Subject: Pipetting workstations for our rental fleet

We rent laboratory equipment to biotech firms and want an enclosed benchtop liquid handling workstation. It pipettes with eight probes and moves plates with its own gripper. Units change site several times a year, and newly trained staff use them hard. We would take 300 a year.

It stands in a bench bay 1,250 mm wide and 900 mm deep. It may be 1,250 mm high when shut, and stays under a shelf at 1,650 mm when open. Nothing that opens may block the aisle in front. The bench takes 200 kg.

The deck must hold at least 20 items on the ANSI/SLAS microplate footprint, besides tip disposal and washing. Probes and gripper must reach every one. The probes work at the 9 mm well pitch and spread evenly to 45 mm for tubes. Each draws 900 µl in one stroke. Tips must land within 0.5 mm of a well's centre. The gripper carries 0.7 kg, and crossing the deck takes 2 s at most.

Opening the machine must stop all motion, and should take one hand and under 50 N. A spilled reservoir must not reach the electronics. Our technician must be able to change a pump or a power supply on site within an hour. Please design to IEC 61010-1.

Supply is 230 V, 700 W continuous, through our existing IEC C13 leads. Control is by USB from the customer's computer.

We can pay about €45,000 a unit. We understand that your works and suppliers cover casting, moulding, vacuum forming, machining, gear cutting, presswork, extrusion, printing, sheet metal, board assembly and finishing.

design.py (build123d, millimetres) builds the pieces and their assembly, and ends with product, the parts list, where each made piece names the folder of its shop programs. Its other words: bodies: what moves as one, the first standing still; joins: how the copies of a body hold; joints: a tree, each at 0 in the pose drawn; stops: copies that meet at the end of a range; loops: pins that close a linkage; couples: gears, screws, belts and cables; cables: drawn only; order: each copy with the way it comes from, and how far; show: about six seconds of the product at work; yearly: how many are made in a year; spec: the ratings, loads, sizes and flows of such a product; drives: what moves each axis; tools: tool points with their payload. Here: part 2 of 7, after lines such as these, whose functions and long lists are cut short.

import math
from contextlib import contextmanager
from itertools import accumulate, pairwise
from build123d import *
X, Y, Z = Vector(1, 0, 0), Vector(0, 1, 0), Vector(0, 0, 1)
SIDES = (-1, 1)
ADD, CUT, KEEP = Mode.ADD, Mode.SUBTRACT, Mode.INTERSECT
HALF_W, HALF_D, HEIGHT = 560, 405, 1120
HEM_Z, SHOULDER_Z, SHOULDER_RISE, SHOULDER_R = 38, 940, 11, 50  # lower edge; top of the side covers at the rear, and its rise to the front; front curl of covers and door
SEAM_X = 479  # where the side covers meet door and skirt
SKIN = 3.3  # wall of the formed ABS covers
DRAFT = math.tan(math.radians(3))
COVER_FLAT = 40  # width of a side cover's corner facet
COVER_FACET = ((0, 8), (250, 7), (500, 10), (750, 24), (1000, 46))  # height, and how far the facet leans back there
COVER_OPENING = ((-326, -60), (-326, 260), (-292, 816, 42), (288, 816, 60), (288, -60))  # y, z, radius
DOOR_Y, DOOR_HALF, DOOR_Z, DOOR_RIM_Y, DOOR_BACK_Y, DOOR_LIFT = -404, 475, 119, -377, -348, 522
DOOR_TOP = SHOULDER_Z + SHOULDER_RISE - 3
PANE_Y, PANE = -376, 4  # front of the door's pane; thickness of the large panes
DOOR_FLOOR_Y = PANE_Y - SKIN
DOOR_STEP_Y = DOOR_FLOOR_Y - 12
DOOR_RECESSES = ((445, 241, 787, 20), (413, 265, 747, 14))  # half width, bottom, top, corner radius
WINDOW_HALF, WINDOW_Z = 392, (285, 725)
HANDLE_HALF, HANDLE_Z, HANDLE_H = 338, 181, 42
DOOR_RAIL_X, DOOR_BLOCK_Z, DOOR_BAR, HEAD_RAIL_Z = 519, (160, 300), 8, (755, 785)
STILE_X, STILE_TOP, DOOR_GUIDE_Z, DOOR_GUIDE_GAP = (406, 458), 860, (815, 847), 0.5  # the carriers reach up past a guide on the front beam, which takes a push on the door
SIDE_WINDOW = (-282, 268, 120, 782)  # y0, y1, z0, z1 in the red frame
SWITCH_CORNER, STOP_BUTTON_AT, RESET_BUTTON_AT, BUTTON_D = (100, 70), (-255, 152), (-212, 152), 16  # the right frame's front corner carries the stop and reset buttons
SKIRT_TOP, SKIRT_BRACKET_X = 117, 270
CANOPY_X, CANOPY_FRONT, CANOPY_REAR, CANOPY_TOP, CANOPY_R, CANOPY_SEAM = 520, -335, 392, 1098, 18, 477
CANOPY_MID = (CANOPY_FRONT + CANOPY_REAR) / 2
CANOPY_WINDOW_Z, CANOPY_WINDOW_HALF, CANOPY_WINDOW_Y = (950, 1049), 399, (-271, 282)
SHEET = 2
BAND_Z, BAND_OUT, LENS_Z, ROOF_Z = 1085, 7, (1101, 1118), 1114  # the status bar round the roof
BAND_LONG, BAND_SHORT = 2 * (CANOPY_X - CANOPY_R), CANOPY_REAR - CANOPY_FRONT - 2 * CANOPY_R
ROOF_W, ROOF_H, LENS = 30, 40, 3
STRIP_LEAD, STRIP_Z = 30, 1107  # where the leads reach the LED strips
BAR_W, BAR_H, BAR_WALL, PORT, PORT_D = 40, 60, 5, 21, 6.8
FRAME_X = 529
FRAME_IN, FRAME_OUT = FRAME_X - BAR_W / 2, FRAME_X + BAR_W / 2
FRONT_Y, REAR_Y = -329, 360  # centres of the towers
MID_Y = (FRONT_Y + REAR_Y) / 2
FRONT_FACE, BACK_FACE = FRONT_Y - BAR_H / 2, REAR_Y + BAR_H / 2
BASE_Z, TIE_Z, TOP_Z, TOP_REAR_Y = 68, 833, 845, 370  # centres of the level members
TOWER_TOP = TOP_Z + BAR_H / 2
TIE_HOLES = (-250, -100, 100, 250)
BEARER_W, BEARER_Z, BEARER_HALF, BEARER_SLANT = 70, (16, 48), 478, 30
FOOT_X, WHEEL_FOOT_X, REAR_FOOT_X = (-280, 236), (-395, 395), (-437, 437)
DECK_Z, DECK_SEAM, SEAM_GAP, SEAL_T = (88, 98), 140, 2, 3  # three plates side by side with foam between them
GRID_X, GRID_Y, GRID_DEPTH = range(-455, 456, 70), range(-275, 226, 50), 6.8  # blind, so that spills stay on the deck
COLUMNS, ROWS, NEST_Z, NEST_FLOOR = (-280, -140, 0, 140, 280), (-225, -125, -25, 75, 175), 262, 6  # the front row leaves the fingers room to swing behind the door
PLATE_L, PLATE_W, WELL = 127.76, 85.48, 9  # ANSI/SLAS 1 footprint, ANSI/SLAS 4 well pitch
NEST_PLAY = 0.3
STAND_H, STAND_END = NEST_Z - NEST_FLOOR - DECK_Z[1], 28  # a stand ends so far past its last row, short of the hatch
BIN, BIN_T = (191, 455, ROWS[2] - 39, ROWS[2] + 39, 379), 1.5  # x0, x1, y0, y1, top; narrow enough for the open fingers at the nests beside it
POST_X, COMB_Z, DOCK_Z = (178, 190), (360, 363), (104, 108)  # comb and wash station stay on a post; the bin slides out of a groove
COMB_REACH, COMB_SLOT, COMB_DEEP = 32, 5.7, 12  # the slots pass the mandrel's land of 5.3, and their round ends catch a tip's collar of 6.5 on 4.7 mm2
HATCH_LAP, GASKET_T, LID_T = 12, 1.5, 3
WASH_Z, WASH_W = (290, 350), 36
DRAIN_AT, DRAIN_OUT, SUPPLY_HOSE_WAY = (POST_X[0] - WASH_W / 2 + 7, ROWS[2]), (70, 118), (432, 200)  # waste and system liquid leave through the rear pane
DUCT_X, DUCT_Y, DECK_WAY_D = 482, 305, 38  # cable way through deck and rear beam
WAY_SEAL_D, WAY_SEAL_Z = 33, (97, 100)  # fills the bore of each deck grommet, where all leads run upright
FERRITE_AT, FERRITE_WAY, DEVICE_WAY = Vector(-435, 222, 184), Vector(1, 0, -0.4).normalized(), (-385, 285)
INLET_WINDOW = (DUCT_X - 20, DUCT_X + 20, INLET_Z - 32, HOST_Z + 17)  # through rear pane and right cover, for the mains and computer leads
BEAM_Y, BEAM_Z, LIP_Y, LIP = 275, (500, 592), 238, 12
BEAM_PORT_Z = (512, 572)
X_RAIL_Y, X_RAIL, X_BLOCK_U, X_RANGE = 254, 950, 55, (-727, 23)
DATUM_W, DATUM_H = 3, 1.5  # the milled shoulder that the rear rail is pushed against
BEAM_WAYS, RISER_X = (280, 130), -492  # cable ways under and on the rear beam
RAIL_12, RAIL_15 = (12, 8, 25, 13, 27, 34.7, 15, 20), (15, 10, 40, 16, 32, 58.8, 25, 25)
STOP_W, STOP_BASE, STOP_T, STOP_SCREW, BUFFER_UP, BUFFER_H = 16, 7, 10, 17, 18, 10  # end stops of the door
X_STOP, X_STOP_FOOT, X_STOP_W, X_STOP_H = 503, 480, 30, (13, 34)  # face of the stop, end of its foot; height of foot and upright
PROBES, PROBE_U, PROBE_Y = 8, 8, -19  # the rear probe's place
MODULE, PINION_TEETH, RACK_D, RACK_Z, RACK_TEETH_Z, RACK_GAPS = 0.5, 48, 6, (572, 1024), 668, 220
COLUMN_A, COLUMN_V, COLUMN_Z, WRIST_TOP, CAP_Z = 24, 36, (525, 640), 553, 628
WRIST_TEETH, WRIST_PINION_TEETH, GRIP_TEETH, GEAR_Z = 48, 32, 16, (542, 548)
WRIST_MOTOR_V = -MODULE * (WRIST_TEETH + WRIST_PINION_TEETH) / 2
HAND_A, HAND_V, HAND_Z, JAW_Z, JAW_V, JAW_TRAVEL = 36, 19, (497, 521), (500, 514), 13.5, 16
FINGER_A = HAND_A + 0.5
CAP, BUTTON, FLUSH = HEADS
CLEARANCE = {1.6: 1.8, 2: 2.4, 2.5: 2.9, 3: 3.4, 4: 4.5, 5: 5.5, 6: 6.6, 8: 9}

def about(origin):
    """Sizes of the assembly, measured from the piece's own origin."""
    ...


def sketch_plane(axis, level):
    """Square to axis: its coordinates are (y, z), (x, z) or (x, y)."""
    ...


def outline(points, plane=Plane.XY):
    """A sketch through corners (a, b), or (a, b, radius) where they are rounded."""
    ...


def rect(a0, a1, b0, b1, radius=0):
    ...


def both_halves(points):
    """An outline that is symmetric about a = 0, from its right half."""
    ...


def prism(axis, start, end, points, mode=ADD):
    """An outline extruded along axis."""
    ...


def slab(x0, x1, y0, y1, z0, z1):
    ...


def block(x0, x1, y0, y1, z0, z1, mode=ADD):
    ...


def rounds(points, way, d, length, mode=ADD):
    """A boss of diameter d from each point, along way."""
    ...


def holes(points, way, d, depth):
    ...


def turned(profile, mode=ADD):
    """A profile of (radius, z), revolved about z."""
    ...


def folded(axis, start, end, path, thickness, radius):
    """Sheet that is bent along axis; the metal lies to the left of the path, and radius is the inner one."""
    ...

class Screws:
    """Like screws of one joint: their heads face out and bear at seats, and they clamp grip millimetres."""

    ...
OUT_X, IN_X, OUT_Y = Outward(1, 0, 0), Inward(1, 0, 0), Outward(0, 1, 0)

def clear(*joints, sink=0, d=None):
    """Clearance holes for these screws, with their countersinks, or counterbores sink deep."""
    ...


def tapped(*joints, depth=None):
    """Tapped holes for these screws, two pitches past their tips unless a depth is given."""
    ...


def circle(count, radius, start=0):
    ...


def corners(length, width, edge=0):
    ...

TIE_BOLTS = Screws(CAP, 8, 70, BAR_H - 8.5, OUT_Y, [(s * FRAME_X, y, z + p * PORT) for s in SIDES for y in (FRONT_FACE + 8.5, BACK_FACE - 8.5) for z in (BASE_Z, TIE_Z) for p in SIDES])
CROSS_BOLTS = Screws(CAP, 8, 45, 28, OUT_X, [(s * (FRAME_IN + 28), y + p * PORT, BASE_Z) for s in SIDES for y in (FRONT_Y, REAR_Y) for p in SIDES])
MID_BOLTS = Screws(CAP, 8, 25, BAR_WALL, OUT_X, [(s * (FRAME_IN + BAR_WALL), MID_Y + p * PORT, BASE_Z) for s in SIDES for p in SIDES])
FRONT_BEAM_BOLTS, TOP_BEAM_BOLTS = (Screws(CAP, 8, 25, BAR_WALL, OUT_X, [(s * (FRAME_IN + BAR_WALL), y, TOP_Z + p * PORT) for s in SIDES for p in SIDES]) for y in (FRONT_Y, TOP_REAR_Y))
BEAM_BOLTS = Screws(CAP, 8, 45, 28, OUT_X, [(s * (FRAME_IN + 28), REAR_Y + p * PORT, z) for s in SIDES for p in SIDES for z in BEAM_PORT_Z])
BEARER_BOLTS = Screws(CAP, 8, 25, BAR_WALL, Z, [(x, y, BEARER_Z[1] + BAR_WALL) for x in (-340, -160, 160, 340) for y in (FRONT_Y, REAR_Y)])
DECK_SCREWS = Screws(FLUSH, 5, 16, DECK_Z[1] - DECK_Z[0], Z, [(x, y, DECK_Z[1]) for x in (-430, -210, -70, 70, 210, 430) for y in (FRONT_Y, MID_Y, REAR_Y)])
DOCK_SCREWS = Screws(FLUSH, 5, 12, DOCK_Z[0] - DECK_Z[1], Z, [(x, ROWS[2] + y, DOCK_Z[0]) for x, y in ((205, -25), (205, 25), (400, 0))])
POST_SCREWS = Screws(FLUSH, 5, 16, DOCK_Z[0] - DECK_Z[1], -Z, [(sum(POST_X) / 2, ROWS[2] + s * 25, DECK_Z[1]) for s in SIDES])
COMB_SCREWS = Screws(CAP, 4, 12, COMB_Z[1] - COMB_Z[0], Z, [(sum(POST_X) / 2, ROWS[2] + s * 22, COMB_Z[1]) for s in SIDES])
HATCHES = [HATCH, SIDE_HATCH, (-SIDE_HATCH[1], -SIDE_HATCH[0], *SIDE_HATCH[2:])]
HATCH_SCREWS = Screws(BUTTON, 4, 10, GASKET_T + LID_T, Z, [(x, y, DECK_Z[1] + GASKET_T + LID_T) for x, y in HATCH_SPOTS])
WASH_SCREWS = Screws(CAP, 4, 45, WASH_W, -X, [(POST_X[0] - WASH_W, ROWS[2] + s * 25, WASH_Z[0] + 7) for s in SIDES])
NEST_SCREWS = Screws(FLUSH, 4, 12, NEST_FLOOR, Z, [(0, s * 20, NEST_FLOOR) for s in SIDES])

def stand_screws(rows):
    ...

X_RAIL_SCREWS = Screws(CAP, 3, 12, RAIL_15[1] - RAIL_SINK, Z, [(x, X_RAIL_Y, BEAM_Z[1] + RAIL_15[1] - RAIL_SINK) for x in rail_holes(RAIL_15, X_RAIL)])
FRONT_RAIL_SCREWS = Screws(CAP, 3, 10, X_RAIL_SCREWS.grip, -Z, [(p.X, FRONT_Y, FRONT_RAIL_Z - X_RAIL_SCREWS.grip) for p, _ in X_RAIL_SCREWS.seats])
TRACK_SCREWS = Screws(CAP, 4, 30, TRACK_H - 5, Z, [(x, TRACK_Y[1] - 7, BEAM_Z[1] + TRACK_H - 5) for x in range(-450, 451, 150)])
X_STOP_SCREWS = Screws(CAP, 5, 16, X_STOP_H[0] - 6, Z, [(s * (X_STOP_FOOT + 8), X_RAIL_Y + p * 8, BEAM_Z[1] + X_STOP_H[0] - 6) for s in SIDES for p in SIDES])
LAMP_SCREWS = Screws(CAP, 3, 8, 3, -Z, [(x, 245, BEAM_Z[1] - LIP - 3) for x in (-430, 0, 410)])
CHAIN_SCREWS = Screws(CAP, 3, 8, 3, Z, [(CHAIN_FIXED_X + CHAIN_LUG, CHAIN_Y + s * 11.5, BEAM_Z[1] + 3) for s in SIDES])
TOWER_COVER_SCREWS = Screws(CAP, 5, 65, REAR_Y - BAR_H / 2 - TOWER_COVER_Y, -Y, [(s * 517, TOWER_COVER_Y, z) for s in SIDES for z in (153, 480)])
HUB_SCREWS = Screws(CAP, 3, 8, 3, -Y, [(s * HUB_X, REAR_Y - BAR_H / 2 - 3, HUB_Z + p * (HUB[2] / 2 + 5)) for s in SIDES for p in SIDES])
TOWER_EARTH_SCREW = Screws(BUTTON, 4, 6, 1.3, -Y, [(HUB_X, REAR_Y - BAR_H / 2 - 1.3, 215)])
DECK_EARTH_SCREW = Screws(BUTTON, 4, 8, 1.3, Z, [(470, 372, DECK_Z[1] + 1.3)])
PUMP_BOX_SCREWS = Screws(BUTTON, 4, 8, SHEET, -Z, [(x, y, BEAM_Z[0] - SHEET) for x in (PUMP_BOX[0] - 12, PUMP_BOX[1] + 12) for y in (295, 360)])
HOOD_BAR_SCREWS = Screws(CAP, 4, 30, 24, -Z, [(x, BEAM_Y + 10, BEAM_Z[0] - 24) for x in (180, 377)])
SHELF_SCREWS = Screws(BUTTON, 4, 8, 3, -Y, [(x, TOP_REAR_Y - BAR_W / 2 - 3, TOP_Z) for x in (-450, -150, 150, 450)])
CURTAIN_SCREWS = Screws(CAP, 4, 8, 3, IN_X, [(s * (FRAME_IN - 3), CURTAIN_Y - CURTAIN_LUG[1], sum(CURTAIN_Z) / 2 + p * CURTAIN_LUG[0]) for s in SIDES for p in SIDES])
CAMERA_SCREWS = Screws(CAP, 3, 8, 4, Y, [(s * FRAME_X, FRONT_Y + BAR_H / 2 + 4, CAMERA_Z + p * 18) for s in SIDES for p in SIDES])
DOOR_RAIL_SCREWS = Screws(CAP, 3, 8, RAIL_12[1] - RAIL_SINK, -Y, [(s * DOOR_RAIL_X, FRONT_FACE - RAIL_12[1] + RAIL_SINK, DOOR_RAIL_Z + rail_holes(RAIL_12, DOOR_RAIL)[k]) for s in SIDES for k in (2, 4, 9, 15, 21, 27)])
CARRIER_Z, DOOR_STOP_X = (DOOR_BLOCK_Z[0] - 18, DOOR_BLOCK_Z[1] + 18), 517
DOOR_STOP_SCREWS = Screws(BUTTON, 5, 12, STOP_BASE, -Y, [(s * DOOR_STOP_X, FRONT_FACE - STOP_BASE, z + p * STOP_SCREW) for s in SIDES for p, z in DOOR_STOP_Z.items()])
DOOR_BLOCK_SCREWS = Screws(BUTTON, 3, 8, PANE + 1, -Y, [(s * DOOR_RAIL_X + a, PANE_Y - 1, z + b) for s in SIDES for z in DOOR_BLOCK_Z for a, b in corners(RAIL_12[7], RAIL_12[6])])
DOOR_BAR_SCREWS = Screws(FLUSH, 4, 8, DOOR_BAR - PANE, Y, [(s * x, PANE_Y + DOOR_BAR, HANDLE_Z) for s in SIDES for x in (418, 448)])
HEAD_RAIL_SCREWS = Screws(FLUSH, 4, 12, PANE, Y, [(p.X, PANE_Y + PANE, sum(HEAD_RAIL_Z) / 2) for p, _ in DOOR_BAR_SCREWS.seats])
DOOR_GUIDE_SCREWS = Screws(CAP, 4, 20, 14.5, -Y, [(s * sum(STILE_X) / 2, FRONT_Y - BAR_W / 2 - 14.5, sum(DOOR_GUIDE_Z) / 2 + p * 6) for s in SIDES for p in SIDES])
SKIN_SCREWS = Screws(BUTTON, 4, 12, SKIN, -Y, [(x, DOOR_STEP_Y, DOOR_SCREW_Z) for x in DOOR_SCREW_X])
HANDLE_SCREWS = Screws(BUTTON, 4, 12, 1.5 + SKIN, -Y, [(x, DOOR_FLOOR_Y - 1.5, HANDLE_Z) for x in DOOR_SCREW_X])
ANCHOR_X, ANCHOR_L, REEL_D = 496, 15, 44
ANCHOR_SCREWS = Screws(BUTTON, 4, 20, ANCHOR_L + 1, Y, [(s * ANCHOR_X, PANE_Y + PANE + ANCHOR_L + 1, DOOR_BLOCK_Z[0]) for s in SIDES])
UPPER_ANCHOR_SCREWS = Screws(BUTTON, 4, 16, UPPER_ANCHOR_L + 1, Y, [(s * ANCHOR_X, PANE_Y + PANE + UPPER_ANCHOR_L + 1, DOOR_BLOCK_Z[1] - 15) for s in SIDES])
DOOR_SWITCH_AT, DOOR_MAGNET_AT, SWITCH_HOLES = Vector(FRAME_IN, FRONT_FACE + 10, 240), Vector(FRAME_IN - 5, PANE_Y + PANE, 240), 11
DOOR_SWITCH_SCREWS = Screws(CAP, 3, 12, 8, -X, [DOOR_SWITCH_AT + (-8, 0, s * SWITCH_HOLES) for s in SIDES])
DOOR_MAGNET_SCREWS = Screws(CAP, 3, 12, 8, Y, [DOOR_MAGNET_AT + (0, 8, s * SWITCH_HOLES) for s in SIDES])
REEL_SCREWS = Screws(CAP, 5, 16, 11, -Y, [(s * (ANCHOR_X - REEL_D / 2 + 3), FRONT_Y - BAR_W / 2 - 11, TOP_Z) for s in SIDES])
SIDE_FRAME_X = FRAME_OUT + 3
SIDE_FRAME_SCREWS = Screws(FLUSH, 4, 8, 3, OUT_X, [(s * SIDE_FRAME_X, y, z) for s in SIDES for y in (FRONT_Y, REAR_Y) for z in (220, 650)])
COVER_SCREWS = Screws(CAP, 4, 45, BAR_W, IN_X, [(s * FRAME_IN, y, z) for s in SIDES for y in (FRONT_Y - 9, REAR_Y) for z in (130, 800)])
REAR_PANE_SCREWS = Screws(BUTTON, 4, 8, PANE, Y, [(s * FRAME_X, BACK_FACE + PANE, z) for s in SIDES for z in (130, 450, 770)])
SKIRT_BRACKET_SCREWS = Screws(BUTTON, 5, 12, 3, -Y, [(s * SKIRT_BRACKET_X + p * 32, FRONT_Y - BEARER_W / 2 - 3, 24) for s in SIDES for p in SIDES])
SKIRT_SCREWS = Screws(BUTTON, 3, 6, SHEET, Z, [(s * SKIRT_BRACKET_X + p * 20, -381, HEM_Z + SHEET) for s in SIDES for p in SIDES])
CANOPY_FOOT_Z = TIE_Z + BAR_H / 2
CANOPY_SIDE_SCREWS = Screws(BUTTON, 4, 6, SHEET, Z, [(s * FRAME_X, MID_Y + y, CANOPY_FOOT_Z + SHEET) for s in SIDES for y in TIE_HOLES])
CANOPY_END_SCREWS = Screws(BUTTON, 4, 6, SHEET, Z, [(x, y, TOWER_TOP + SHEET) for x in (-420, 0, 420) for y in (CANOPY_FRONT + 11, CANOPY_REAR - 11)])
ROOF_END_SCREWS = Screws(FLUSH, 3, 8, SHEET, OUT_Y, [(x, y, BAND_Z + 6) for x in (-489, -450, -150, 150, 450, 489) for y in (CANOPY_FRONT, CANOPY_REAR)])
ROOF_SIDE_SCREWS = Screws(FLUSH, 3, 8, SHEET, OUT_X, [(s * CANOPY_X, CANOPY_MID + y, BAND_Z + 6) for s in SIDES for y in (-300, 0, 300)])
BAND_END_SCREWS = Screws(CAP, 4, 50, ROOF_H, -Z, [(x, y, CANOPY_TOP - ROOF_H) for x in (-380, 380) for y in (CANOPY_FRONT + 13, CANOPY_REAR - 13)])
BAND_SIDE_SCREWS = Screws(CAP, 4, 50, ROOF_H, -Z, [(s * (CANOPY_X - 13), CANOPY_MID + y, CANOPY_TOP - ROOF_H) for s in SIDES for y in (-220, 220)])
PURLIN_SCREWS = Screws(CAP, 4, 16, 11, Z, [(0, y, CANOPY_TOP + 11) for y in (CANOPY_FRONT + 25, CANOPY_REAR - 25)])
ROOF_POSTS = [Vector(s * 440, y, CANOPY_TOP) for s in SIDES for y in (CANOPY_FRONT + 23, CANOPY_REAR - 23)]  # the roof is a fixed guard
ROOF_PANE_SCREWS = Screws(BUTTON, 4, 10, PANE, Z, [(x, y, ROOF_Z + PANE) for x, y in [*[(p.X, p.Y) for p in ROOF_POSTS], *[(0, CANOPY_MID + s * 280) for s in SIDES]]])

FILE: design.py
COLUMN_SCREWS, COLUMN_COVER_SCREWS = (Screws(FLUSH, 3, 6, SHEET, X * s, [(s * COLUMN_A, v, z) for v, z in ((-25, 533), (25, 533), (-6, 634), (2, 634))]) for s in (1, -1))
WRIST_DOWELS = [(s * 16, s * 14, WRIST_TOP) for s in SIDES]
WRIST_LID_SCREWS = Screws(CAP, 3, 10, 4, Z, [(a, b, WRIST_TOP + 4) for a, b in corners(33, 54)])
WRIST_MOTOR_SCREWS = Screws(FLUSH, 2, 6, 4, -Z, [(a, WRIST_MOTOR_V + b, WRIST_TOP) for a, b in circle(3, 8.5, 90)])
HAND_SCREWS = Screws(FLUSH, 3, 8, 3, Z, [(a, b, HAND_Z[1] + 3) for a, b in circle(4, 14, 45)])
GRIP_MOTOR_SCREWS = Screws(CAP, 1.6, 8, 5, -Z, [(s * 4.75, 0, JAW_Z[1]) for s in SIDES])
HAND_FLOOR_SCREWS = Screws(FLUSH, 3, 8, JAW_Z[0] - HAND_Z[0], -Z, [(a, 0, HAND_Z[0]) for a in (-29, -14, 14, 29)])
JAW_MID = (MODULE * GRIP_TEETH / 2 + JAW_V) / 2
FINGER_SCREWS = Screws(CAP, 3, 8, 2, OUT_X, [(s * (FINGER_A + 2), s * JAW_MID, sum(JAW_Z) / 2 + p * 3.7) for s in SIDES for p in SIDES])


# ================================================================ Enclosure
SIDE_COVER_AT = (-HALF_W, 0, HEM_Z)


def side_cover_body(wall, beyond=10):
    """The left cover as a full body, less wall all round, in the product's coordinates."""
    rim, side = -SEAM_X + beyond, wall - HALF_W
    sections, curls = [], []
    for z, back in COVER_FACET:
        lean, front = back / COVER_FLAT, 2 - HALF_D + wall * math.hypot(1, back / COVER_FLAT)
        sections.append(outline([(side, front + back - wall * lean, 16 - wall), (2 * COVER_FLAT - HALF_W, front - back), (rim + 5, front - back),
                                 (rim + 5, HALF_D - wall + (beyond + 5) * DRAFT), (side, HALF_D - wall - (HALF_W - SEAM_X - wall) * DRAFT, 16 - wall)], Plane.XY.offset(z)))
    for x in (-HALF_W - 10, rim):
        inset = wall - (x + SEAM_X) * DRAFT
        curls.append(outline([(inset - HALF_D, 10), (HALF_D + 20, 10), (HALF_D + 20, SHOULDER_Z - inset), (inset - HALF_D, SHOULDER_Z + SHOULDER_RISE - inset, SHOULDER_R - inset)], Plane.YZ.offset(x)))
    with BuildPart() as body:
        loft(sections)
        loft(curls, mode=KEEP)
        crown = [f for f in body.faces() if f.bounding_box().max.X > rim - 0.1 and f.bounding_box().size.X > 10 and f.normal_at().Z - f.normal_at().Y > 0.9]
        fillet([e for f in crown for e in f.edges() if e.bounding_box().max.X < rim - 25 or e.center().Y > HALF_D - 15 and e.center().X < rim - 1], 14 - wall)
        step, depth = HALF_W - SIDE_FRAME_X - SKIN, wall * math.tan(math.radians(27.5))  # the rolled edge of the window
        opening = outline(COVER_OPENING, Plane.YZ.offset(side)).face()
        extrude(Face(opening.outer_wire().offset_2d(depth, kind=Kind.INTERSECTION)) if wall else opening, step, dir=X, taper=35, mode=CUT)
    return body.part


COVER_WINDOW = ((-321, 0), (-321, 260), (-287.2, 811, 37), (283, 811, 55), (283, 0))
CANOPY_NOTCH = (CANOPY_X + 1, CANOPY_FRONT - 1, CANOPY_REAR + 1)


def make_side_cover_left():
    with BuildPart() as cover, about(SIDE_COVER_AT):
        add(side_cover_body(0))
        add(side_cover_body(SKIN, 15), mode=CUT)
        block(-HALF_W - 1, -SEAM_X, -HALF_D - 1, HALF_D + 1, HEM_Z, HEIGHT, KEEP)
        prism(X, -HALF_W - 1, -FRAME_OUT, COVER_WINDOW, CUT)
        block(-CANOPY_NOTCH[0], 0, *CANOPY_NOTCH[1:], SHOULDER_Z - 30, HEIGHT, CUT)
    return cover.part


def make_side_cover_right():
    left = make_side_cover_left()
    with BuildPart() as cover:
        mirror(left, about=Plane.YZ)
        with about((HALF_W, 0, HEM_Z)):
            prism(Y, BACK_FACE, HALF_D + 1, rect(*INLET_WINDOW), CUT)
    return cover.part


def make_cover_boss():  # bonded inside a side cover
    height = HALF_W - SKIN - FRAME_OUT
    with BuildPart() as boss:
        turned([(2, 0), (5.5, 0), (6, 0.5), (6, 3), (9, 3), (9, height), (2, height)])
    return boss.part


DOOR_AT = (0, DOOR_Y, DOOR_Z)


def door_body(wall, beyond=10):
    """The door as a full body, less wall all round, in the product's coordinates."""
    face, back, lean = DOOR_Y + wall, DOOR_BACK_Y + beyond, lambda y: (y - DOOR_RIM_Y) * DRAFT - wall
    with BuildPart() as body:
        prism(X, -HALF_W, HALF_W, [(face, DOOR_Z - lean(face), 12 - wall), (back, DOOR_Z - lean(back)), (back, DOOR_TOP + lean(back)), (face, DOOR_TOP + lean(face), SHOULDER_R - wall)])
        prism(Z, 0, HEIGHT, both_halves([(DOOR_HALF + lean(face - 1), face - 1), (DOOR_HALF + lean(back + 1), back + 1)]), KEEP)
        fillet([e for e in body.edges() if abs(e.center().X) > DOOR_HALF - 10 and e.bounding_box().min.Y < back - 1], 10 - wall)
        hollows = [(*DOOR_RECESSES[0], DOOR_Y, DOOR_STEP_Y, 22), (*DOOR_RECESSES[1], DOOR_STEP_Y, DOOR_FLOOR_Y, 22),
                   (HANDLE_HALF, HANDLE_Z - HANDLE_H / 2, HANDLE_Z + HANDLE_H / 2, HANDLE_H / 2 - 0.5, DOOR_Y, DOOR_FLOOR_Y, 11)]
        for half, z0, z1, radius, top, floor, slope in hollows:
            grow = wall * math.tan(math.radians(45 - slope / 2))
            extrude(outline(rect(-half - grow, half + grow, z0 - grow, z1 + grow, radius + grow), sketch_plane(Y, top + wall)), floor - top, dir=Y, taper=slope, mode=CUT)
            ring = lambda y: [e for e in body.edges() if abs(e.center().Y - y - wall) < 0.01 and abs(e.center().X) < half + 5 and z0 - 5 < e.center().Z < z1 + 5]
            fillet(ring(top), 10 - wall)
            fillet(ring(floor), 2 + wall)
    return body.part


def make_door_skin():
    with BuildPart() as door, about(DOOR_AT):
        add(door_body(0))
        add(door_body(SKIN, 15), mode=CUT)
        block(-HALF_W, HALF_W, DOOR_BACK_Y, 0, 0, HEIGHT, CUT)
        add([slab(s * STILE_X[1], s * HALF_W, DOOR_RIM_Y, 0, 0, SHOULDER_Z - SHOULDER_R) for s in SIDES], mode=CUT)  # way for the carriers
        block(-HALF_W, HALF_W, DOOR_RIM_Y, 0, 0, DOOR_Z + 15, CUT)
        prism(Y, DOOR_Y, DOOR_BACK_Y, rect(-WINDOW_HALF, WINDOW_HALF, *WINDOW_Z, 6.5), CUT)
        clear(SKIN_SCREWS, HANDLE_SCREWS, d=5.5)
    return door.part


DOOR_PANE_AT = (0, PANE_Y, sum(WINDOW_Z) / 2)


def make_door_pane():
    return make_pane(2 * WINDOW_HALF + 20, WINDOW_Z[1] - WINDOW_Z[0] + 20, PANE)


HANDLE_AT = (0, DOOR_FLOOR_Y, HANDLE_Z)


def make_handle_insert():
    with BuildPart() as insert, about(HANDLE_AT):
        prism(Y, DOOR_FLOOR_Y - 1.5, DOOR_FLOOR_Y, rect(8 - HANDLE_HALF, HANDLE_HALF - 8, HANDLE_Z - 13.5, HANDLE_Z + 13.5, 13.5))
        clear(HANDLE_SCREWS)
    return insert.part


def make_spacer(length, bore_d, d):
    with BuildPart() as spacer:
        turned([(bore_d / 2, 0), (d / 2 - 0.3, 0), (d / 2, 0.3), (d / 2, length - 0.3), (d / 2 - 0.3, length), (bore_d / 2, length)])
    return spacer.part


DOOR_BAR_AT, HEAD_RAIL_AT = (0, PANE_Y, HANDLE_Z), (0, PANE_Y, HEAD_RAIL_Z[0])


def make_door_bar():  # its ends lap behind the carriers
    with BuildPart() as bar, about(DOOR_BAR_AT):
        block(-STILE_X[1], STILE_X[1], PANE_Y, PANE_Y + DOOR_BAR, HANDLE_Z - 15, HANDLE_Z + 15)
        add([slab(s * (STILE_X[0] - 0.5), s * STILE_X[1], PANE_Y, PANE_Y + PANE, HANDLE_Z - 15, HANDLE_Z + 15) for s in SIDES], mode=CUT)
        clear(DOOR_BAR_SCREWS)
        tapped(HANDLE_SCREWS, depth=DOOR_BAR)
    return bar.part


def make_door_head_rail():  # lies in front of the carriers, which leaves 8 mm between the door and the arm's nose
    with BuildPart() as rail, about(HEAD_RAIL_AT):
        block(-STILE_X[1], STILE_X[1], DOOR_STEP_Y + SKIN, PANE_Y, *HEAD_RAIL_Z)
        tapped(SKIN_SCREWS, HEAD_RAIL_SCREWS, depth=PANE_Y - DOOR_STEP_Y - SKIN)
    return rail.part


DOOR_GUIDE_AT = (sum(STILE_X) / 2, FRONT_Y - BAR_W / 2, DOOR_GUIDE_Z[0])


def make_door_guide():
    (x, back, _), (z0, z1), face = DOOR_GUIDE_AT, DOOR_GUIDE_Z, PANE_Y + PANE + DOOR_GUIDE_GAP
    with BuildPart() as guide, about(DOOR_GUIDE_AT):
        prism(X, x - 12, x + 12, [(back, z0), (back, z1), (face + 2, z1), (face, z1 - 2), (face, z0 + 2), (face + 2, z0)])
        clear(DOOR_GUIDE_SCREWS, sink=10)
    return guide.part


def door_carrier_at(side):
    return (side * DOOR_RAIL_X, PANE_Y, DOOR_BLOCK_Z[0])


def make_door_carrier(side):
    (low, high), (inner, outer), out = CARRIER_Z, STILE_X, DOOR_RAIL_X + 15.5
    with BuildPart() as carrier, about(door_carrier_at(side)):
        prism(Y, PANE_Y, PANE_Y + PANE, [(side * x, z, r) for x, z, r in ((inner, low, 3), (out, low, 3), (out, high, 3), (outer, high, 20), (outer, STILE_TOP, 3), (inner, STILE_TOP, 3))])
        clear(DOOR_BLOCK_SCREWS, d=3.8)
        clear(HEAD_RAIL_SCREWS)
        tapped(DOOR_BAR_SCREWS, ANCHOR_SCREWS, UPPER_ANCHOR_SCREWS, DOOR_MAGNET_SCREWS, depth=PANE)
    return carrier.part


def make_door_brake_pad():  # squeezed 2.5 mm against the tower; the two drag with 25 N, which holds the door when one of its four springs or ropes breaks
    with BuildPart() as pad:
        block(-3, 3, 0, FRONT_FACE - PANE_Y - PANE + 2.5, -50, 50)
    return pad.part


def make_door_switch():  # its back lies on z = 0
    with BuildPart() as switch:
        prism(Z, 0, 8, rect(-8, 8, -18, 18, 2))
        holes([(0, s * SWITCH_HOLES, 0) for s in SIDES], Z, CLEARANCE[3], 8)
    return switch.part


def make_door_magnet():
    with BuildPart() as magnet:
        prism(Z, 0, 11, rect(-4.5, 4.5, -18, 18, 2))
        clear(Screws(CAP, 3, 12, 8, Z, [(0, s * SWITCH_HOLES, 8) for s in SIDES]), sink=3)
    return magnet.part


def make_button_body():  # the panel's face is z = 0
    with BuildPart() as body:
        turned([(0, -28), (7, -28), (7, -14), (BUTTON_D / 2, -14), (BUTTON_D / 2, 0), (11, 0), (11, 2), (9, 4), (5.05, 4), (5.05, -4), (0, -4)])
    return body.part


def make_button_head(d, top):
    with BuildPart() as head:
        turned([(0, -4), (5, -4), (5, top - 5), (d / 2, top - 5), (d / 2, top, 3), (0, top)])
    return head.part


def make_button_nut():
    with BuildPart() as nut:
        prism(Z, 0, 4, circle(6, 11))
        holes([(0, 0, 0)], Z, BUTTON_D, 4)
    return nut.part


def make_door_balancer():  # two constant-force springs, each with its own rope
    with BuildPart() as reel:
        turned([(2.75, 0), (8, 0), (8, 1), (REEL_D / 2, 1, 2), (REEL_D / 2, 16, 2), (5, 16), (5, 11), (2.75, 11)])
    return reel.part


def make_rope_eye():
    with BuildPart() as eye:
        rounds([(0, 0, 0)], Z, 8.5, 1)
        block(0, 14, -1, 1, 0, 1)
        rounds([(7.5, 0, 1.3)], X, 3, 6.5)
        holes([(0, 0, 0)], Z, 4.3, 1)
    return eye.part


def make_end_stop():
    with BuildPart() as stop:
        prism(Y, -STOP_W / 2, STOP_W / 2, [(0, 0), (STOP_SCREW + 8, 0), (STOP_SCREW + 8, STOP_BASE), (STOP_T, STOP_BASE, 2.1), (STOP_T, BUFFER_UP + 7, 1), (0, BUFFER_UP + 7, 1)])
        holes([(STOP_SCREW, 0, 0)], Z, CLEARANCE[5], STOP_BASE)
        holes([(0, 0, BUFFER_UP)], X, 4, STOP_T)
    return stop.part


RUBBER_FOOT_STUD_D = 15  # diameter at the product
RUBBER_FOOT_STUD_D2 = 12.6  # diameter at the floor
RUBBER_FOOT_STUD_H = 10  # height of the foot, without the stud
RUBBER_FOOT_STUD_STUD = 4  # stud thread: M
RUBBER_FOOT_STUD_L = 10  # stud length
RUBBER_FOOT_STUD_PLATE = 1.5  # plate thickness


def make_rubber_foot_stud_stud():
    with BuildPart() as stud:
        with Locations((0, 0, RUBBER_FOOT_STUD_L / 2)):
            Cylinder(RUBBER_FOOT_STUD_STUD / 2, RUBBER_FOOT_STUD_L)
        chamfer(stud.edges().group_by(Axis.Z)[-1], RUBBER_FOOT_STUD_STUD * 0.1)
        with Locations((0, 0, -RUBBER_FOOT_STUD_PLATE / 2)):
            Cylinder(RUBBER_FOOT_STUD_D / 2 - 1, RUBBER_FOOT_STUD_PLATE)
    return stud.part

def make_rubber_foot_stud_foot():
    with BuildPart() as foot:
        with Locations((0, 0, -RUBBER_FOOT_STUD_H / 2)):
            Cone(RUBBER_FOOT_STUD_D2 / 2, RUBBER_FOOT_STUD_D / 2, RUBBER_FOOT_STUD_H)
        fillet(foot.edges().group_by(Axis.Z)[0], 0.06 * RUBBER_FOOT_STUD_D)
        with Locations((0, 0, -RUBBER_FOOT_STUD_PLATE / 2)):
            Cylinder(RUBBER_FOOT_STUD_D / 2 - 1, RUBBER_FOOT_STUD_PLATE, mode=Mode.SUBTRACT)  # rubber reaches round the plate's edge
    return foot.part


def side_frame_at(side):
    return (side * FRAME_OUT, 0, HEM_Z)


def make_side_frame(side):
    with BuildPart() as frame, about(side_frame_at(side)):
        prism(X, side * FRAME_OUT, side * SIDE_FRAME_X, rect(FRONT_Y - 21, REAR_Y + 20, HEM_Z, TIE_Z + 15, 3))
        y0, y1, z0, z1 = SIDE_WINDOW
        y, z = y0 + SWITCH_CORNER[0], z0 + SWITCH_CORNER[1]
        corner = [(y0, z0, 18)] if side < 0 else [(y0 + 2, z, 18), (y, z, 18), (y, z0, 18)]
        prism(X, side * FRAME_OUT, side * SIDE_FRAME_X, [*corner, (y1, z0, 18), (y1, z1, 45), (y0 + 20, z1, 30)], CUT)
        holes([(FRAME_OUT, *at) for at in (STOP_BUTTON_AT, RESET_BUTTON_AT)], X, BUTTON_D + 0.3, 3)
        clear(SIDE_FRAME_SCREWS)
        holes([(side * FRAME_OUT, p.Y, p.Z) for p, _ in COVER_SCREWS.seats[:4]], X * side, 12.5, 3)
    return frame.part


def make_pane(length, height, thickness):
    with BuildPart() as pane:
        prism(Z, 0, thickness, rect(-length / 2, length / 2, -height / 2, height / 2, 4))
    return pane.part


def make_side_pane():
    return make_pane(SIDE_WINDOW[1] - SIDE_WINDOW[0] + 26, SIDE_WINDOW[3] - SIDE_WINDOW[2] + 26, PANE)


SIDE_PANE_AT = (FRAME_OUT, sum(SIDE_WINDOW[:2]) / 2, sum(SIDE_WINDOW[2:]) / 2)


def make_side_pane_right():  # leaves the corner of the buttons free
    y0, y1, z0, z1 = (edge + s * 13 for edge, s in zip(SIDE_WINDOW, SIDES * 2))
    y, z = y0 + SWITCH_CORNER[0], z0 + SWITCH_CORNER[1]
    with BuildPart() as pane, about(SIDE_PANE_AT):
        prism(X, FRAME_OUT - PANE, FRAME_OUT, [(y0, z, 4), (y, z, 8), (y, z0, 4), (y1, z0, 4), (y1, z1, 4), (y0, z1, 4)])
    return pane.part


def make_canopy_end_pane():
    return make_pane(2 * CANOPY_WINDOW_HALF + 16, CANOPY_WINDOW_Z[1] - CANOPY_WINDOW_Z[0] + 16, 3)


def make_canopy_side_pane():
    return make_pane(CANOPY_WINDOW_Y[1] - CANOPY_WINDOW_Y[0] + 16, CANOPY_WINDOW_Z[1] - CANOPY_WINDOW_Z[0] + 16, 3)


ROOF_PANE_AT = (0, CANOPY_MID, ROOF_Z)


def make_roof_pane():
    with BuildPart() as pane, about(ROOF_PANE_AT):
        prism(Z, ROOF_Z, ROOF_Z + PANE, rect(-BAND_LONG / 2 - 6.5, BAND_LONG / 2 + 6.5, CANOPY_MID - BAND_SHORT / 2 - 6.5, CANOPY_MID + BAND_SHORT / 2 + 6.5, 6.5))
        clear(ROOF_PANE_SCREWS, d=5.5)
    return pane.part


REAR_PANE_AT = (0, BACK_FACE, HEM_Z)


def make_rear_pane():
    with BuildPart() as pane, about(REAR_PANE_AT):
        prism(Y, BACK_FACE, BACK_FACE + PANE, rect(-FRAME_X - 12, FRAME_X + 12, BEARER_Z[1] + 2, TOWER_TOP - 2, 4))
        prism(Y, BACK_FACE, BACK_FACE + PANE, rect(*INLET_WINDOW, 4), CUT)
        x, z = DRAIN_OUT
        block(x - HOSE_CUTOUT[0] / 2, x + HOSE_CUTOUT[0] / 2, BACK_FACE, BACK_FACE + PANE, z - HOSE_CUTOUT[1] / 2, z + HOSE_CUTOUT[1] / 2, CUT)
        holes([(SUPPLY_HOSE_WAY[0], BACK_FACE, SUPPLY_HOSE_WAY[1])], Y, 24, PANE)
        clear(REAR_PANE_SCREWS, d=6)
    return pane.part


SKIRT_AT = (0, -HALF_D, HEM_Z)


def make_skirt():
    with BuildPart() as skirt, about(SKIRT_AT):
        folded(X, 1 - SEAM_X, SEAM_X - 1, [(-HALF_D + 18, SKIRT_TOP), (-HALF_D, SKIRT_TOP), (-HALF_D, HEM_Z), (-HALF_D + 34, HEM_Z)], SHEET, SHEET)
        clear(SKIRT_SCREWS)
    return skirt.part


SKIRT_BRACKET_AT = (SKIRT_BRACKET_X, FRONT_Y - BEARER_W / 2, HEM_Z)


def make_skirt_bracket():
    x, y, z = SKIRT_BRACKET_AT
    with BuildPart() as bracket, about(SKIRT_BRACKET_AT):
        folded(X, x - 42, x + 42, [(y, BEARER_Z[0]), (y, z), (y - 26, z)], 3, 3)
        clear(SKIRT_BRACKET_SCREWS)
        tapped(SKIRT_SCREWS, depth=3)
    return bracket.part


CANOPY_END_AT = (0, CANOPY_FRONT, TOWER_TOP)


def make_canopy_end():
    with BuildPart() as wall, about(CANOPY_END_AT):
        folded(X, 0.3 - CANOPY_SEAM, CANOPY_SEAM - 0.3, [(CANOPY_FRONT, CANOPY_TOP), (CANOPY_FRONT, TOWER_TOP), (CANOPY_FRONT + 22, TOWER_TOP)], SHEET, SHEET)
        prism(Y, CANOPY_FRONT, CANOPY_FRONT + SHEET, rect(-CANOPY_WINDOW_HALF, CANOPY_WINDOW_HALF, *CANOPY_WINDOW_Z, 14), CUT)
        clear(CANOPY_END_SCREWS, ROOF_END_SCREWS)
    return wall.part


def canopy_side_at(side):
    return (side * CANOPY_X, 0, CANOPY_FOOT_Z)


def make_canopy_side(side):
    wrap = [(side * CANOPY_SEAM, CANOPY_FRONT), (side * CANOPY_X, CANOPY_FRONT), (side * CANOPY_X, CANOPY_REAR), (side * CANOPY_SEAM, CANOPY_REAR)]
    foot = [(side * (CANOPY_X - SHEET), TOWER_TOP + 10), (side * (CANOPY_X - SHEET), CANOPY_FOOT_Z), (side * (CANOPY_X + 20), CANOPY_FOOT_Z)]
    with BuildPart() as wall, about(canopy_side_at(side)):
        folded(Z, TOWER_TOP + 2, CANOPY_TOP, wrap[::side], SHEET, CANOPY_R - SHEET)
        folded(Y, MID_Y - 280, MID_Y + 280, foot[::side], SHEET, SHEET)
        prism(X, side * (CANOPY_X - SHEET), side * CANOPY_X, rect(*CANOPY_WINDOW_Y, *CANOPY_WINDOW_Z, 14), CUT)
        clear(CANOPY_SIDE_SCREWS, ROOF_SIDE_SCREWS, ROOF_END_SCREWS)
    return wall.part


# Sections round the roof, as (outward from the canopy wall, z)
ROOF_SECTION = [(-2, CANOPY_TOP - ROOF_H), (-2, CANOPY_TOP), (-32, CANOPY_TOP), *[(d, CANOPY_TOP - z) for z0 in (9, 25) for d, z in ((-32, z0), (-29, z0), (-29, z0 + 6), (-32, z0 + 6))],
                *[(d, CANOPY_TOP - ROOF_H + z) for d, z in ((-32, 0), (-26, 0), (-26, 3), (-20, 3), (-20, 0))]]
ROOF_VOID = rect(-26, -8, CANOPY_TOP - ROOF_H + 6, CANOPY_TOP - 10, 2)
BAND_SECTION = [(0, BAND_Z), (BAND_OUT, BAND_Z, 2.5), (LENS, LENS_Z[0]), (-8, LENS_Z[0]), (-8, LENS_Z[1]), (0, LENS_Z[1]), (-0.5, HEIGHT, 0.8), (-10.5, HEIGHT), (-10.5, ROOF_Z), (-CANOPY_R, ROOF_Z), (-CANOPY_R, CANOPY_TOP), (0, CANOPY_TOP)]
LENS_SECTION = [(0, LENS_Z[0]), (LENS, LENS_Z[0]), (0, LENS_Z[1]), (-LENS, LENS_Z[1])]
EAVE_END_AT, EAVE_SIDE_AT = (0, CANOPY_REAR, CANOPY_TOP), (CANOPY_X, CANOPY_MID, CANOPY_TOP)


def along_eave(end, length, section, mode=ADD):
    """A section drawn along the rear eave (end) or the right one."""
    if end:
        prism(X, -length / 2, length / 2, [(CANOPY_REAR + p[0], *p[1:]) for p in section], mode)
    else:
        prism(Y, CANOPY_MID - length / 2, CANOPY_MID + length / 2, [(CANOPY_X + p[0], *p[1:]) for p in section], mode)


def make_roof_member(end):
    length = BAND_LONG - 4 if end else CANOPY_REAR - CANOPY_FRONT - 2 * (ROOF_W + SHEET) - 1
    with BuildPart() as member, about(EAVE_END_AT if end else EAVE_SIDE_AT):
        along_eave(end, length, ROOF_SECTION)
        along_eave(end, length, ROOF_VOID, CUT)
        tapped(ROOF_END_SCREWS if end else ROOF_SIDE_SCREWS, depth=7.5)
        clear(BAND_END_SCREWS if end else BAND_SIDE_SCREWS)
        if end:
            tapped(PURLIN_SCREWS)
            holes(ROOF_POSTS, -Z, 4, 11.5)
    return member.part


def strip_ways(end):
    return [(s * (BAND_LONG / 2 - STRIP_LEAD), CANOPY_REAR - 8, STRIP_Z) if end else (CANOPY_X - 8, CANOPY_MID + s * (BAND_SHORT / 2 - STRIP_LEAD), STRIP_Z) for s in SIDES]


def make_status_band(end):
    with BuildPart() as band, about(EAVE_END_AT if end else EAVE_SIDE_AT):
        along_eave(end, BAND_LONG if end else BAND_SHORT, BAND_SECTION)
        tapped(BAND_END_SCREWS if end else BAND_SIDE_SCREWS)
        holes(strip_ways(end), -Y if end else -X, 6.5, 10)
    return band.part


def make_status_lens(end):
    with BuildPart() as lens, about(EAVE_END_AT if end else EAVE_SIDE_AT):
        along_eave(end, (BAND_LONG if end else BAND_SHORT) - 1, LENS_SECTION)
    return lens.part


def make_status_strip(end):
    with BuildPart() as strip, about(EAVE_END_AT if end else EAVE_SIDE_AT):
        along_eave(end, (BAND_LONG if end else BAND_SHORT) - 20, rect(-8, -6.5, LENS_Z[0] + 2, LENS_Z[0] + 12))
    return strip.part


def make_status_corner():
    section = [*BAND_SECTION[:3], *BAND_SECTION[6:]]
    with BuildPart() as corner:
        revolve(outline([(CANOPY_R + p[0], p[1] - CANOPY_TOP, *p[2:]) for p in section], Plane.XZ), Axis.Z, 90)
    return corner.part


PURLIN_AT = (0, CANOPY_MID, CANOPY_TOP)


def make_roof_purlin():
    with BuildPart() as purlin, about(PURLIN_AT):
        prism(Y, CANOPY_MID - BAND_SHORT / 2 + 0.5, CANOPY_MID + BAND_SHORT / 2 - 0.5, both_halves([(3, CANOPY_TOP), (12, CANOPY_TOP), (12, CANOPY_TOP + 5), (9, CANOPY_TOP + 5), (9, ROOF_Z - 5), (12, ROOF_Z - 5), (12, ROOF_Z)])[1:-1])
        clear(PURLIN_SCREWS, sink=5)
        tapped(ROOF_PANE_SCREWS)
    return purlin.part


# ================================================================ Frame and deck
def bar_section(centre, tall):
    """Outline, void and ports of the frame's extrusion; tall: its long side lies along the second coordinate."""
    turn = lambda points: [(centre[0] + p[tall], centre[1] + p[not tall], *p[2:]) for p in points]
    p, q = BAR_H / 2 - BAR_WALL, BAR_W / 2 - BAR_WALL
    void = both_halves([(p, -q, 1.5), (p, -8, 1.5), (PORT - 8, -8, 3), (PORT - 8, 8, 3), (p, 8, 1.5), (p, q, 1.5)])
    return turn(rect(-BAR_H / 2, BAR_H / 2, -BAR_W / 2, BAR_W / 2, 2)), turn(void), turn([(s * PORT, 0) for s in SIDES])


def extrusion(axis, start, end, outside, void, ports=()):
    prism(axis, start, end, outside)
    prism(axis, start, end, void, CUT)
    if ports:
        holes([sketch_plane(axis, start).from_local_coords(p) for p in ports], axis, PORT_D, end - start)


def make_tower(side, front):
    y = FRONT_Y if front else REAR_Y
    with BuildPart() as tower, about((side * FRAME_X, y, HEM_Z)):
        extrusion(Z, HEM_Z, TOWER_TOP, *bar_section((side * FRAME_X, y), True))
        clear(TIE_BOLTS, sink=8.5)
        clear(CROSS_BOLTS, *([] if front else [BEAM_BOLTS]), sink=12)
        clear(FRONT_BEAM_BOLTS if front else TOP_BEAM_BOLTS, sink=BAR_W - BAR_WALL)
        clear(COVER_SCREWS)
        tapped(SIDE_FRAME_SCREWS, *([DOOR_RAIL_SCREWS, DOOR_STOP_SCREWS, CURTAIN_SCREWS, CAMERA_SCREWS, DOOR_SWITCH_SCREWS] if front else [TOWER_COVER_SCREWS, REAR_PANE_SCREWS, HUB_SCREWS, TOWER_EARTH_SCREW]))
    return tower.part


SIDE_TIE_AT = (FRAME_X, MID_Y, BASE_Z)


def make_side_tie():  # two in the base and two, upside down, at the top
    with BuildPart() as tie, about(SIDE_TIE_AT):
        extrusion(Y, FRONT_Y + BAR_H / 2, REAR_Y - BAR_H / 2, *bar_section((FRAME_X, BASE_Z), True))
        tapped(TIE_BOLTS)
        clear(MID_BOLTS, sink=BAR_W - BAR_WALL)
        holes([(FRAME_X, MID_Y + y, HEM_Z) for y in TIE_HOLES], Z, 4, 5.4)
    return tie.part


CROSS_MEMBER_AT = (0, FRONT_Y, BASE_Z)


def make_cross_member():
    with BuildPart() as member, about(CROSS_MEMBER_AT):
        extrusion(X, -FRAME_IN, FRAME_IN, *bar_section((FRONT_Y, BASE_Z), False))
        tapped(CROSS_BOLTS, depth=22.5)
        tapped(DECK_SCREWS)
        clear(BEARER_BOLTS, sink=BAR_W - BAR_WALL)
    return member.part


def make_top_beam(front):
    y = FRONT_Y if front else TOP_REAR_Y
    with BuildPart() as beam, about((0, y, TOP_Z)):
        extrusion(X, -FRAME_IN, FRAME_IN, *bar_section((y, TOP_Z), True))
        tapped(*([FRONT_BEAM_BOLTS, REEL_SCREWS, DOOR_GUIDE_SCREWS] if front else [TOP_BEAM_BOLTS, SHELF_SCREWS]), CANOPY_END_SCREWS)
        if front:
            tapped(FRONT_RAIL_SCREWS, depth=7)
    return beam.part


BEARER_AT = (0, FRONT_Y, BEARER_Z[0])


def make_bearer():
    short = BEARER_HALF - (BEARER_Z[1] - BEARER_Z[0]) * math.tan(math.radians(BEARER_SLANT))
    with BuildPart() as bearer, about(BEARER_AT):
        prism(Y, FRONT_Y - BEARER_W / 2, FRONT_Y + BEARER_W / 2, both_halves([(short, BEARER_Z[0]), (BEARER_HALF, BEARER_Z[1])]))
        tapped(BEARER_BOLTS, SKIRT_BRACKET_SCREWS)
        holes([(x, FRONT_Y, BEARER_Z[0]) for x in FOOT_X + WHEEL_FOOT_X + REAR_FOOT_X], Z, 10, 22)
    return bearer.part


def make_levelling_foot():
    with BuildPart() as foot:
        turned([(0, 0), (17, 0), (17, 7, 1.5), (5, 8), (5, 34), (0, 34)])
        prism(Z, 7, 13, circle(6, 9.2))
    return foot.part


def make_wheel_foot():
    with BuildPart() as foot:
        turned([(0, 0), (13, 0), (13, 3), (21, 3, 2), (21, 14, 2), (5, 14), (5, 34), (0, 34)])
        holes([(a, b, 0) for a, b in circle(7, 25)], Z, 14, 15)
    return foot.part


DECK_SEAMS = (SEAM_GAP / 2 - FRAME_IN, -DECK_SEAM, DECK_SEAM, FRAME_IN - SEAM_GAP / 2)  # all four are sealed, so that spills stay out of the electronics
DECK_AT, DECK_WAYS = (0, 0, DECK_Z[0]), [(-DUCT_X, DUCT_Y), (DUCT_X, DUCT_Y), DEVICE_WAY]


def make_deck(k):
    x0, x1 = DECK_SEAMS[k:k + 2]
    free = lambda x, y: not any(a0 < x < a1 and b0 - HATCH_LAP < y < b1 for a0, a1, b0, b1 in HATCHES)
    with BuildPart() as deck, about(DECK_AT):
        prism(Z, *DECK_Z, rect(x0 + SEAM_GAP / 2, x1 - SEAM_GAP / 2, FRONT_FACE, BACK_FACE - 1, 3))
        holes([(x, y, DECK_Z[1]) for x in GRID_X if x0 < x < x1 for y in GRID_Y if free(x, y)], -Z, 5, GRID_DEPTH)
        holes([(*way, DECK_Z[0]) for way in DECK_WAYS], Z, DECK_WAY_D, 10)
        clear(DECK_SCREWS)
        tapped(DECK_EARTH_SCREW, depth=10)
        tapped(DOCK_SCREWS, HATCH_SCREWS, depth=GRID_DEPTH)
        for hatch in HATCHES:
            prism(Z, *DECK_Z, rect(*hatch, 4), CUT)
    return deck.part


def hatch_at(hatch):
    return (sum(hatch[:2]) / 2, sum(hatch[2:]) / 2, DECK_Z[1])


def hatch_rim(hatch):
    return rect(*(edge + s * HATCH_LAP for edge, s in zip(hatch, SIDES * 2)), 6)


def make_hatch_gasket(hatch):
    with BuildPart() as gasket, about(hatch_at(hatch)):
        prism(Z, DECK_Z[1], DECK_Z[1] + GASKET_T, hatch_rim(hatch))
        prism(Z, DECK_Z[1], DECK_Z[1] + GASKET_T, rect(*hatch, 4), CUT)
        clear(HATCH_SCREWS)
    return gasket.part


def make_hatch_lid(hatch):
    with BuildPart() as lid, about(hatch_at(hatch)):
        prism(Z, DECK_Z[1] + GASKET_T, DECK_Z[1] + GASKET_T + LID_T, hatch_rim(hatch))
        clear(HATCH_SCREWS)
    return lid.part


def make_deck_seal():  # as sold; the seam squeezes it by a third
    with BuildPart() as seal:
        block(0, SEAL_T, FRONT_FACE + 3, BACK_FACE - 4, 0.5, 9.5)
    return seal.part


def make_way_seal(way):  # cut from its edge to each bore, so that leads go in from the side; the grommet presses it shut round them
    (x, y), (z0, z1) = way, WAY_SEAL_Z
    middle = (z0 + z1) / 2
    with BuildPart() as seal, about((x, y, z0)):
        rounds([(x, y, z0)], Z, WAY_SEAL_D, z1 - z0)
        for lead in CABLES:
            for (_, a, _), (_, b, _) in pairwise(lead["through"]):
                if (a[2] - middle) * (b[2] - middle) < 0 and math.dist(a[:2], way) < WAY_SEAL_D / 2:
                    holes([(a[0], a[1], z0)], Z, lead["d"], z1 - z0)
    return seal.part


STAND_SECTION = both_halves([(45, 0), (45, 5, 1), (23, 5, 4), (23, STAND_H - 22, 20), (30, STAND_H - 6), (30, STAND_H)])
STAND_VOID = both_halves([(20, 5, 3), (20, STAND_H - 21, 20), (26.5, STAND_H - 6, 1.5)])


def make_stand(rows):
    half = 50 * (rows - 1) + STAND_END
    with BuildPart() as stand:
        extrusion(Y, -half, half, STAND_SECTION, STAND_VOID)
        clear(stand_screws(rows))
        holes([(0, 100 * k - 50 * (rows - 1) + p.Y, STAND_H) for k in range(rows) for p, _ in NEST_SCREWS.seats], -Z, 4, 6)
    return stand.part


def make_nest():  # takes the ANSI/SLAS 1 footprint; the long sides are open for the fingers
    x, y, top = PLATE_L / 2 + NEST_PLAY, PLATE_W / 2 + NEST_PLAY, NEST_FLOOR + 4
    rib = lambda s, inner, outer: [(s * inner, NEST_FLOOR), (s * outer, NEST_FLOOR), (s * outer, top), (s * (inner + 2), top), (s * inner, top - 2)]
    with BuildPart() as nest:
        prism(Z, 0, NEST_FLOOR, rect(-68, 68, -47, 47, 4))
        for s in SIDES:
            prism(Y, -25, 25, rib(s, x, 68))
            for p in SIDES:
                prism(X, p * 32, p * 52, rib(s, y, 47))
        clear(NEST_SCREWS)
    return nest.part


BIN_AT = (POST_X[0], ROWS[2], DECK_Z[1])


def make_bin_dock():
    _, x1, y0, y1, _ = BIN
    with BuildPart() as dock, about(BIN_AT):
        prism(Z, DECK_Z[1], DOCK_Z[1], rect(POST_X[0] - 5, x1, y0 - 5, y1 + 5, 2))
        block(POST_X[0] - 5, x1, y0 - 0.3, y1 + 0.3, *DOCK_Z, CUT)
        clear(DOCK_SCREWS, POST_SCREWS)
    return dock.part


def make_waste_post():
    with BuildPart() as post, about(BIN_AT):
        block(*POST_X, *BIN[2:4], DOCK_Z[0], COMB_Z[0])
        tapped(POST_SCREWS, COMB_SCREWS)
        tapped(WASH_SCREWS, depth=POST_X[1] - POST_X[0])
    return post.part


def make_bin_wall():  # the bin is drawn 35 mm to the right by its hand slot, and lifted out
    x0, x1, y0, y1, top = BIN
    floor = DOCK_Z[0] + BIN_T
    with BuildPart() as wall, about(BIN_AT):
        folded(Z, floor, top, [(x0, y1 - BIN_T), (x0, y0), (x1, y0), (x1, y1 - BIN_T)], BIN_T, BIN_T)
        prism(X, x0 - 1, x1 + 1, [(y1 - 2 * BIN_T, floor), (y1 - BIN_T, floor), (y1 - BIN_T, floor + BIN_T)], CUT)
        block(x0 - 1, x0 + 6, y0 - 1, y1, COMB_Z[0] - 3, top, CUT)
        prism(X, x1 - BIN_T, x1, rect(ROWS[2] - 27, ROWS[2] + 27, top - 37, top - 15, 10), CUT)
    return wall.part


def make_bin_back():
    x0, x1, y0, y1, top = BIN
    with BuildPart() as back, about(BIN_AT):
        folded(X, x0, x1, [(y0, DOCK_Z[0]), (y1, DOCK_Z[0]), (y1, top - 14)], BIN_T, BIN_T)
    return back.part


def make_tip_stripper():  # a probe slides into a slot and rises, and its tip drops
    edge, half, slot = POST_X[1] + COMB_REACH, (BIN[3] - BIN[2]) / 2 - BIN_T - 0.75, COMB_SLOT / 2
    mouth = [(edge + 1, slot + 1.2), (edge - 5, slot)]
    with BuildPart() as comb, about(BIN_AT):
        block(POST_X[0], edge, ROWS[2] - half, ROWS[2] + half, *COMB_Z)
        for k in range(PROBES):
            y = ROWS[2] + (k - 3.5) * WELL
            prism(Z, *COMB_Z, [*[(a, y + b) for a, b in mouth], (edge - COMB_DEEP, y + slot, slot), (edge - COMB_DEEP, y - slot, slot), *[(a, y - b) for a, b in mouth[::-1]]], CUT)
        clear(COMB_SCREWS)
    return comb.part


def make_wash_station():
    x = POST_X[0] - WASH_W / 2
    with BuildPart() as wash, about(BIN_AT):
        prism(Z, *WASH_Z, rect(POST_X[0] - WASH_W, POST_X[0], *BIN[2:4], 3))
        prism(Z, WASH_Z[1] - 12, WASH_Z[1], rect(x - 14, x + 14, BIN[2] + 2.5, BIN[3] - 2.5, 4.5), CUT)
        holes([(x - 7, ROWS[2] + (k - 3.5) * WELL, WASH_Z[1] - 12) for k in range(PROBES)], -Z, 6.5, 26)  # wash wells
        holes([(*DRAIN_AT, WASH_Z[0])], Z, 6.8, WASH_Z[1] - WASH_Z[0])
        holes([(*DRAIN_AT, WASH_Z[0])], Z, 8, 19)
        clear(WASH_SCREWS)
    return wash.part


def make_hose_barb():  # its thread is wound with PTFE tape
    with BuildPart() as barb:
        turned([(0, -16), (3.4, -16), (4, -15.4), (4, 0), (3, 0), (3, 9), *[p for z in (9, 13, 17, 21) for p in ((3.5, z), (2.9, z + 4))], (0, 25)])
        prism(Z, 0, 5, circle(6, 7.5))
        holes([(0, 0, -16)], Z, 4.5, 41)
    return barb.part


def make_labware(height, wells=(12, 8), d=7, tips=0):
    """A box, plate or rack on the ANSI/SLAS 1 footprint, with its wells or the collars of its tips."""
    pitch = WELL * 12 / wells[0]
    spots = [((i - (wells[0] - 1) / 2) * pitch, (j - (wells[1] - 1) / 2) * pitch, height) for i in range(wells[0]) for j in range(wells[1])]
    with BuildPart() as ware:
        prism(Z, 0, height - 5, rect(-PLATE_L / 2, PLATE_L / 2, -PLATE_W / 2, PLATE_W / 2, 3.2))
        prism(Z, height - 5, height, rect(1.5 - PLATE_L / 2, PLATE_L / 2 - 1.5, 1.5 - PLATE_W / 2, PLATE_W / 2 - 1.5, 2))
        if tips:
            rounds(spots, Z, d, tips)
        holes([(a, b, height + tips) for a, b, _ in spots], -Z, d - 1.6 if tips else d, height + tips - 4)
    return ware.part


# ================================================================ Rear beam and what it carries
def beam_section():
    (z0, z1), y1, (low, high) = BEAM_Z, BACK_FACE, BEAM_PORT_Z
    a, b = REAR_Y - PORT, REAR_Y + PORT
    outside = [(BEAM_Y, z0, 2), (y1, z0, 2), (y1, z1, 1), (LIP_Y, z1, 1), (LIP_Y, z1 - LIP, 1), (BEAM_Y, z1 - LIP, 3)]
    void = [(BEAM_Y + 6, z0 + 6, 3), (a - 9, z0 + 6, 2), (a - 9, low + 9, 4), (a + 9, low + 9, 4), (a + 9, z0 + 6, 2), (b - 9, z0 + 6, 2), (b - 9, low + 9, 4), (y1 - 6, low + 9, 2),
            (y1 - 6, high - 9, 2), (b - 9, high - 9, 4), (b - 9, z1 - 10, 2), (a + 9, z1 - 10, 2), (a + 9, high - 9, 4), (a - 9, high - 9, 4), (a - 9, z1 - 10, 2), (BEAM_Y + 6, z1 - 10, 3)]
    return outside, void, [(y, z) for y in (a, b) for z in BEAM_PORT_Z]


REAR_BEAM_AT, DATUM_Y = (0, BEAM_Y, BEAM_Z[0]), X_RAIL_Y - RAIL_15[0] / 2

def make_rear_beam():  # the seats of rail, magnet track and scale are milled in one set-up, and left bare
    with BuildPart() as beam, about(REAR_BEAM_AT):
        extrusion(X, -FRAME_IN, FRAME_IN, *beam_section())
        block(-X_RAIL / 2, X_RAIL / 2, DATUM_Y - DATUM_W, DATUM_Y, BEAM_Z[1], BEAM_Z[1] + DATUM_H)
        tapped(BEAM_BOLTS, X_RAIL_SCREWS, TRACK_SCREWS, X_STOP_SCREWS, LAMP_SCREWS, CHAIN_SCREWS, PUMP_BOX_SCREWS, HOOD_BAR_SCREWS)
        holes([(x, DUCT_Y, BEAM_Z[0]) for x in (BEAM_WAYS[0], DUCT_X)], Z, 24, 6)  # cable ways
        holes([(x, REAR_Y, BEAM_Z[1]) for x in (RISER_X, BEAM_WAYS[1])], -Z, 22, 10)
    return beam.part


X_STOP_AT = (X_STOP, X_RAIL_Y, BEAM_Z[1])


def make_x_stop():
    y0, y1 = X_RAIL_Y - X_STOP_W / 2, X_RAIL_Y + X_STOP_W / 2
    with BuildPart() as stop, about(X_STOP_AT):
        prism(Z, BEAM_Z[1], BEAM_Z[1] + X_STOP_H[1], rect(X_STOP_FOOT, FRAME_IN, y0, y1, 1))
        block(X_STOP_FOOT, X_STOP, y0, y1, BEAM_Z[1] + X_STOP_H[0], BEAM_Z[1] + X_STOP_H[1], CUT)
        clear(X_STOP_SCREWS, sink=6)
    return stop.part
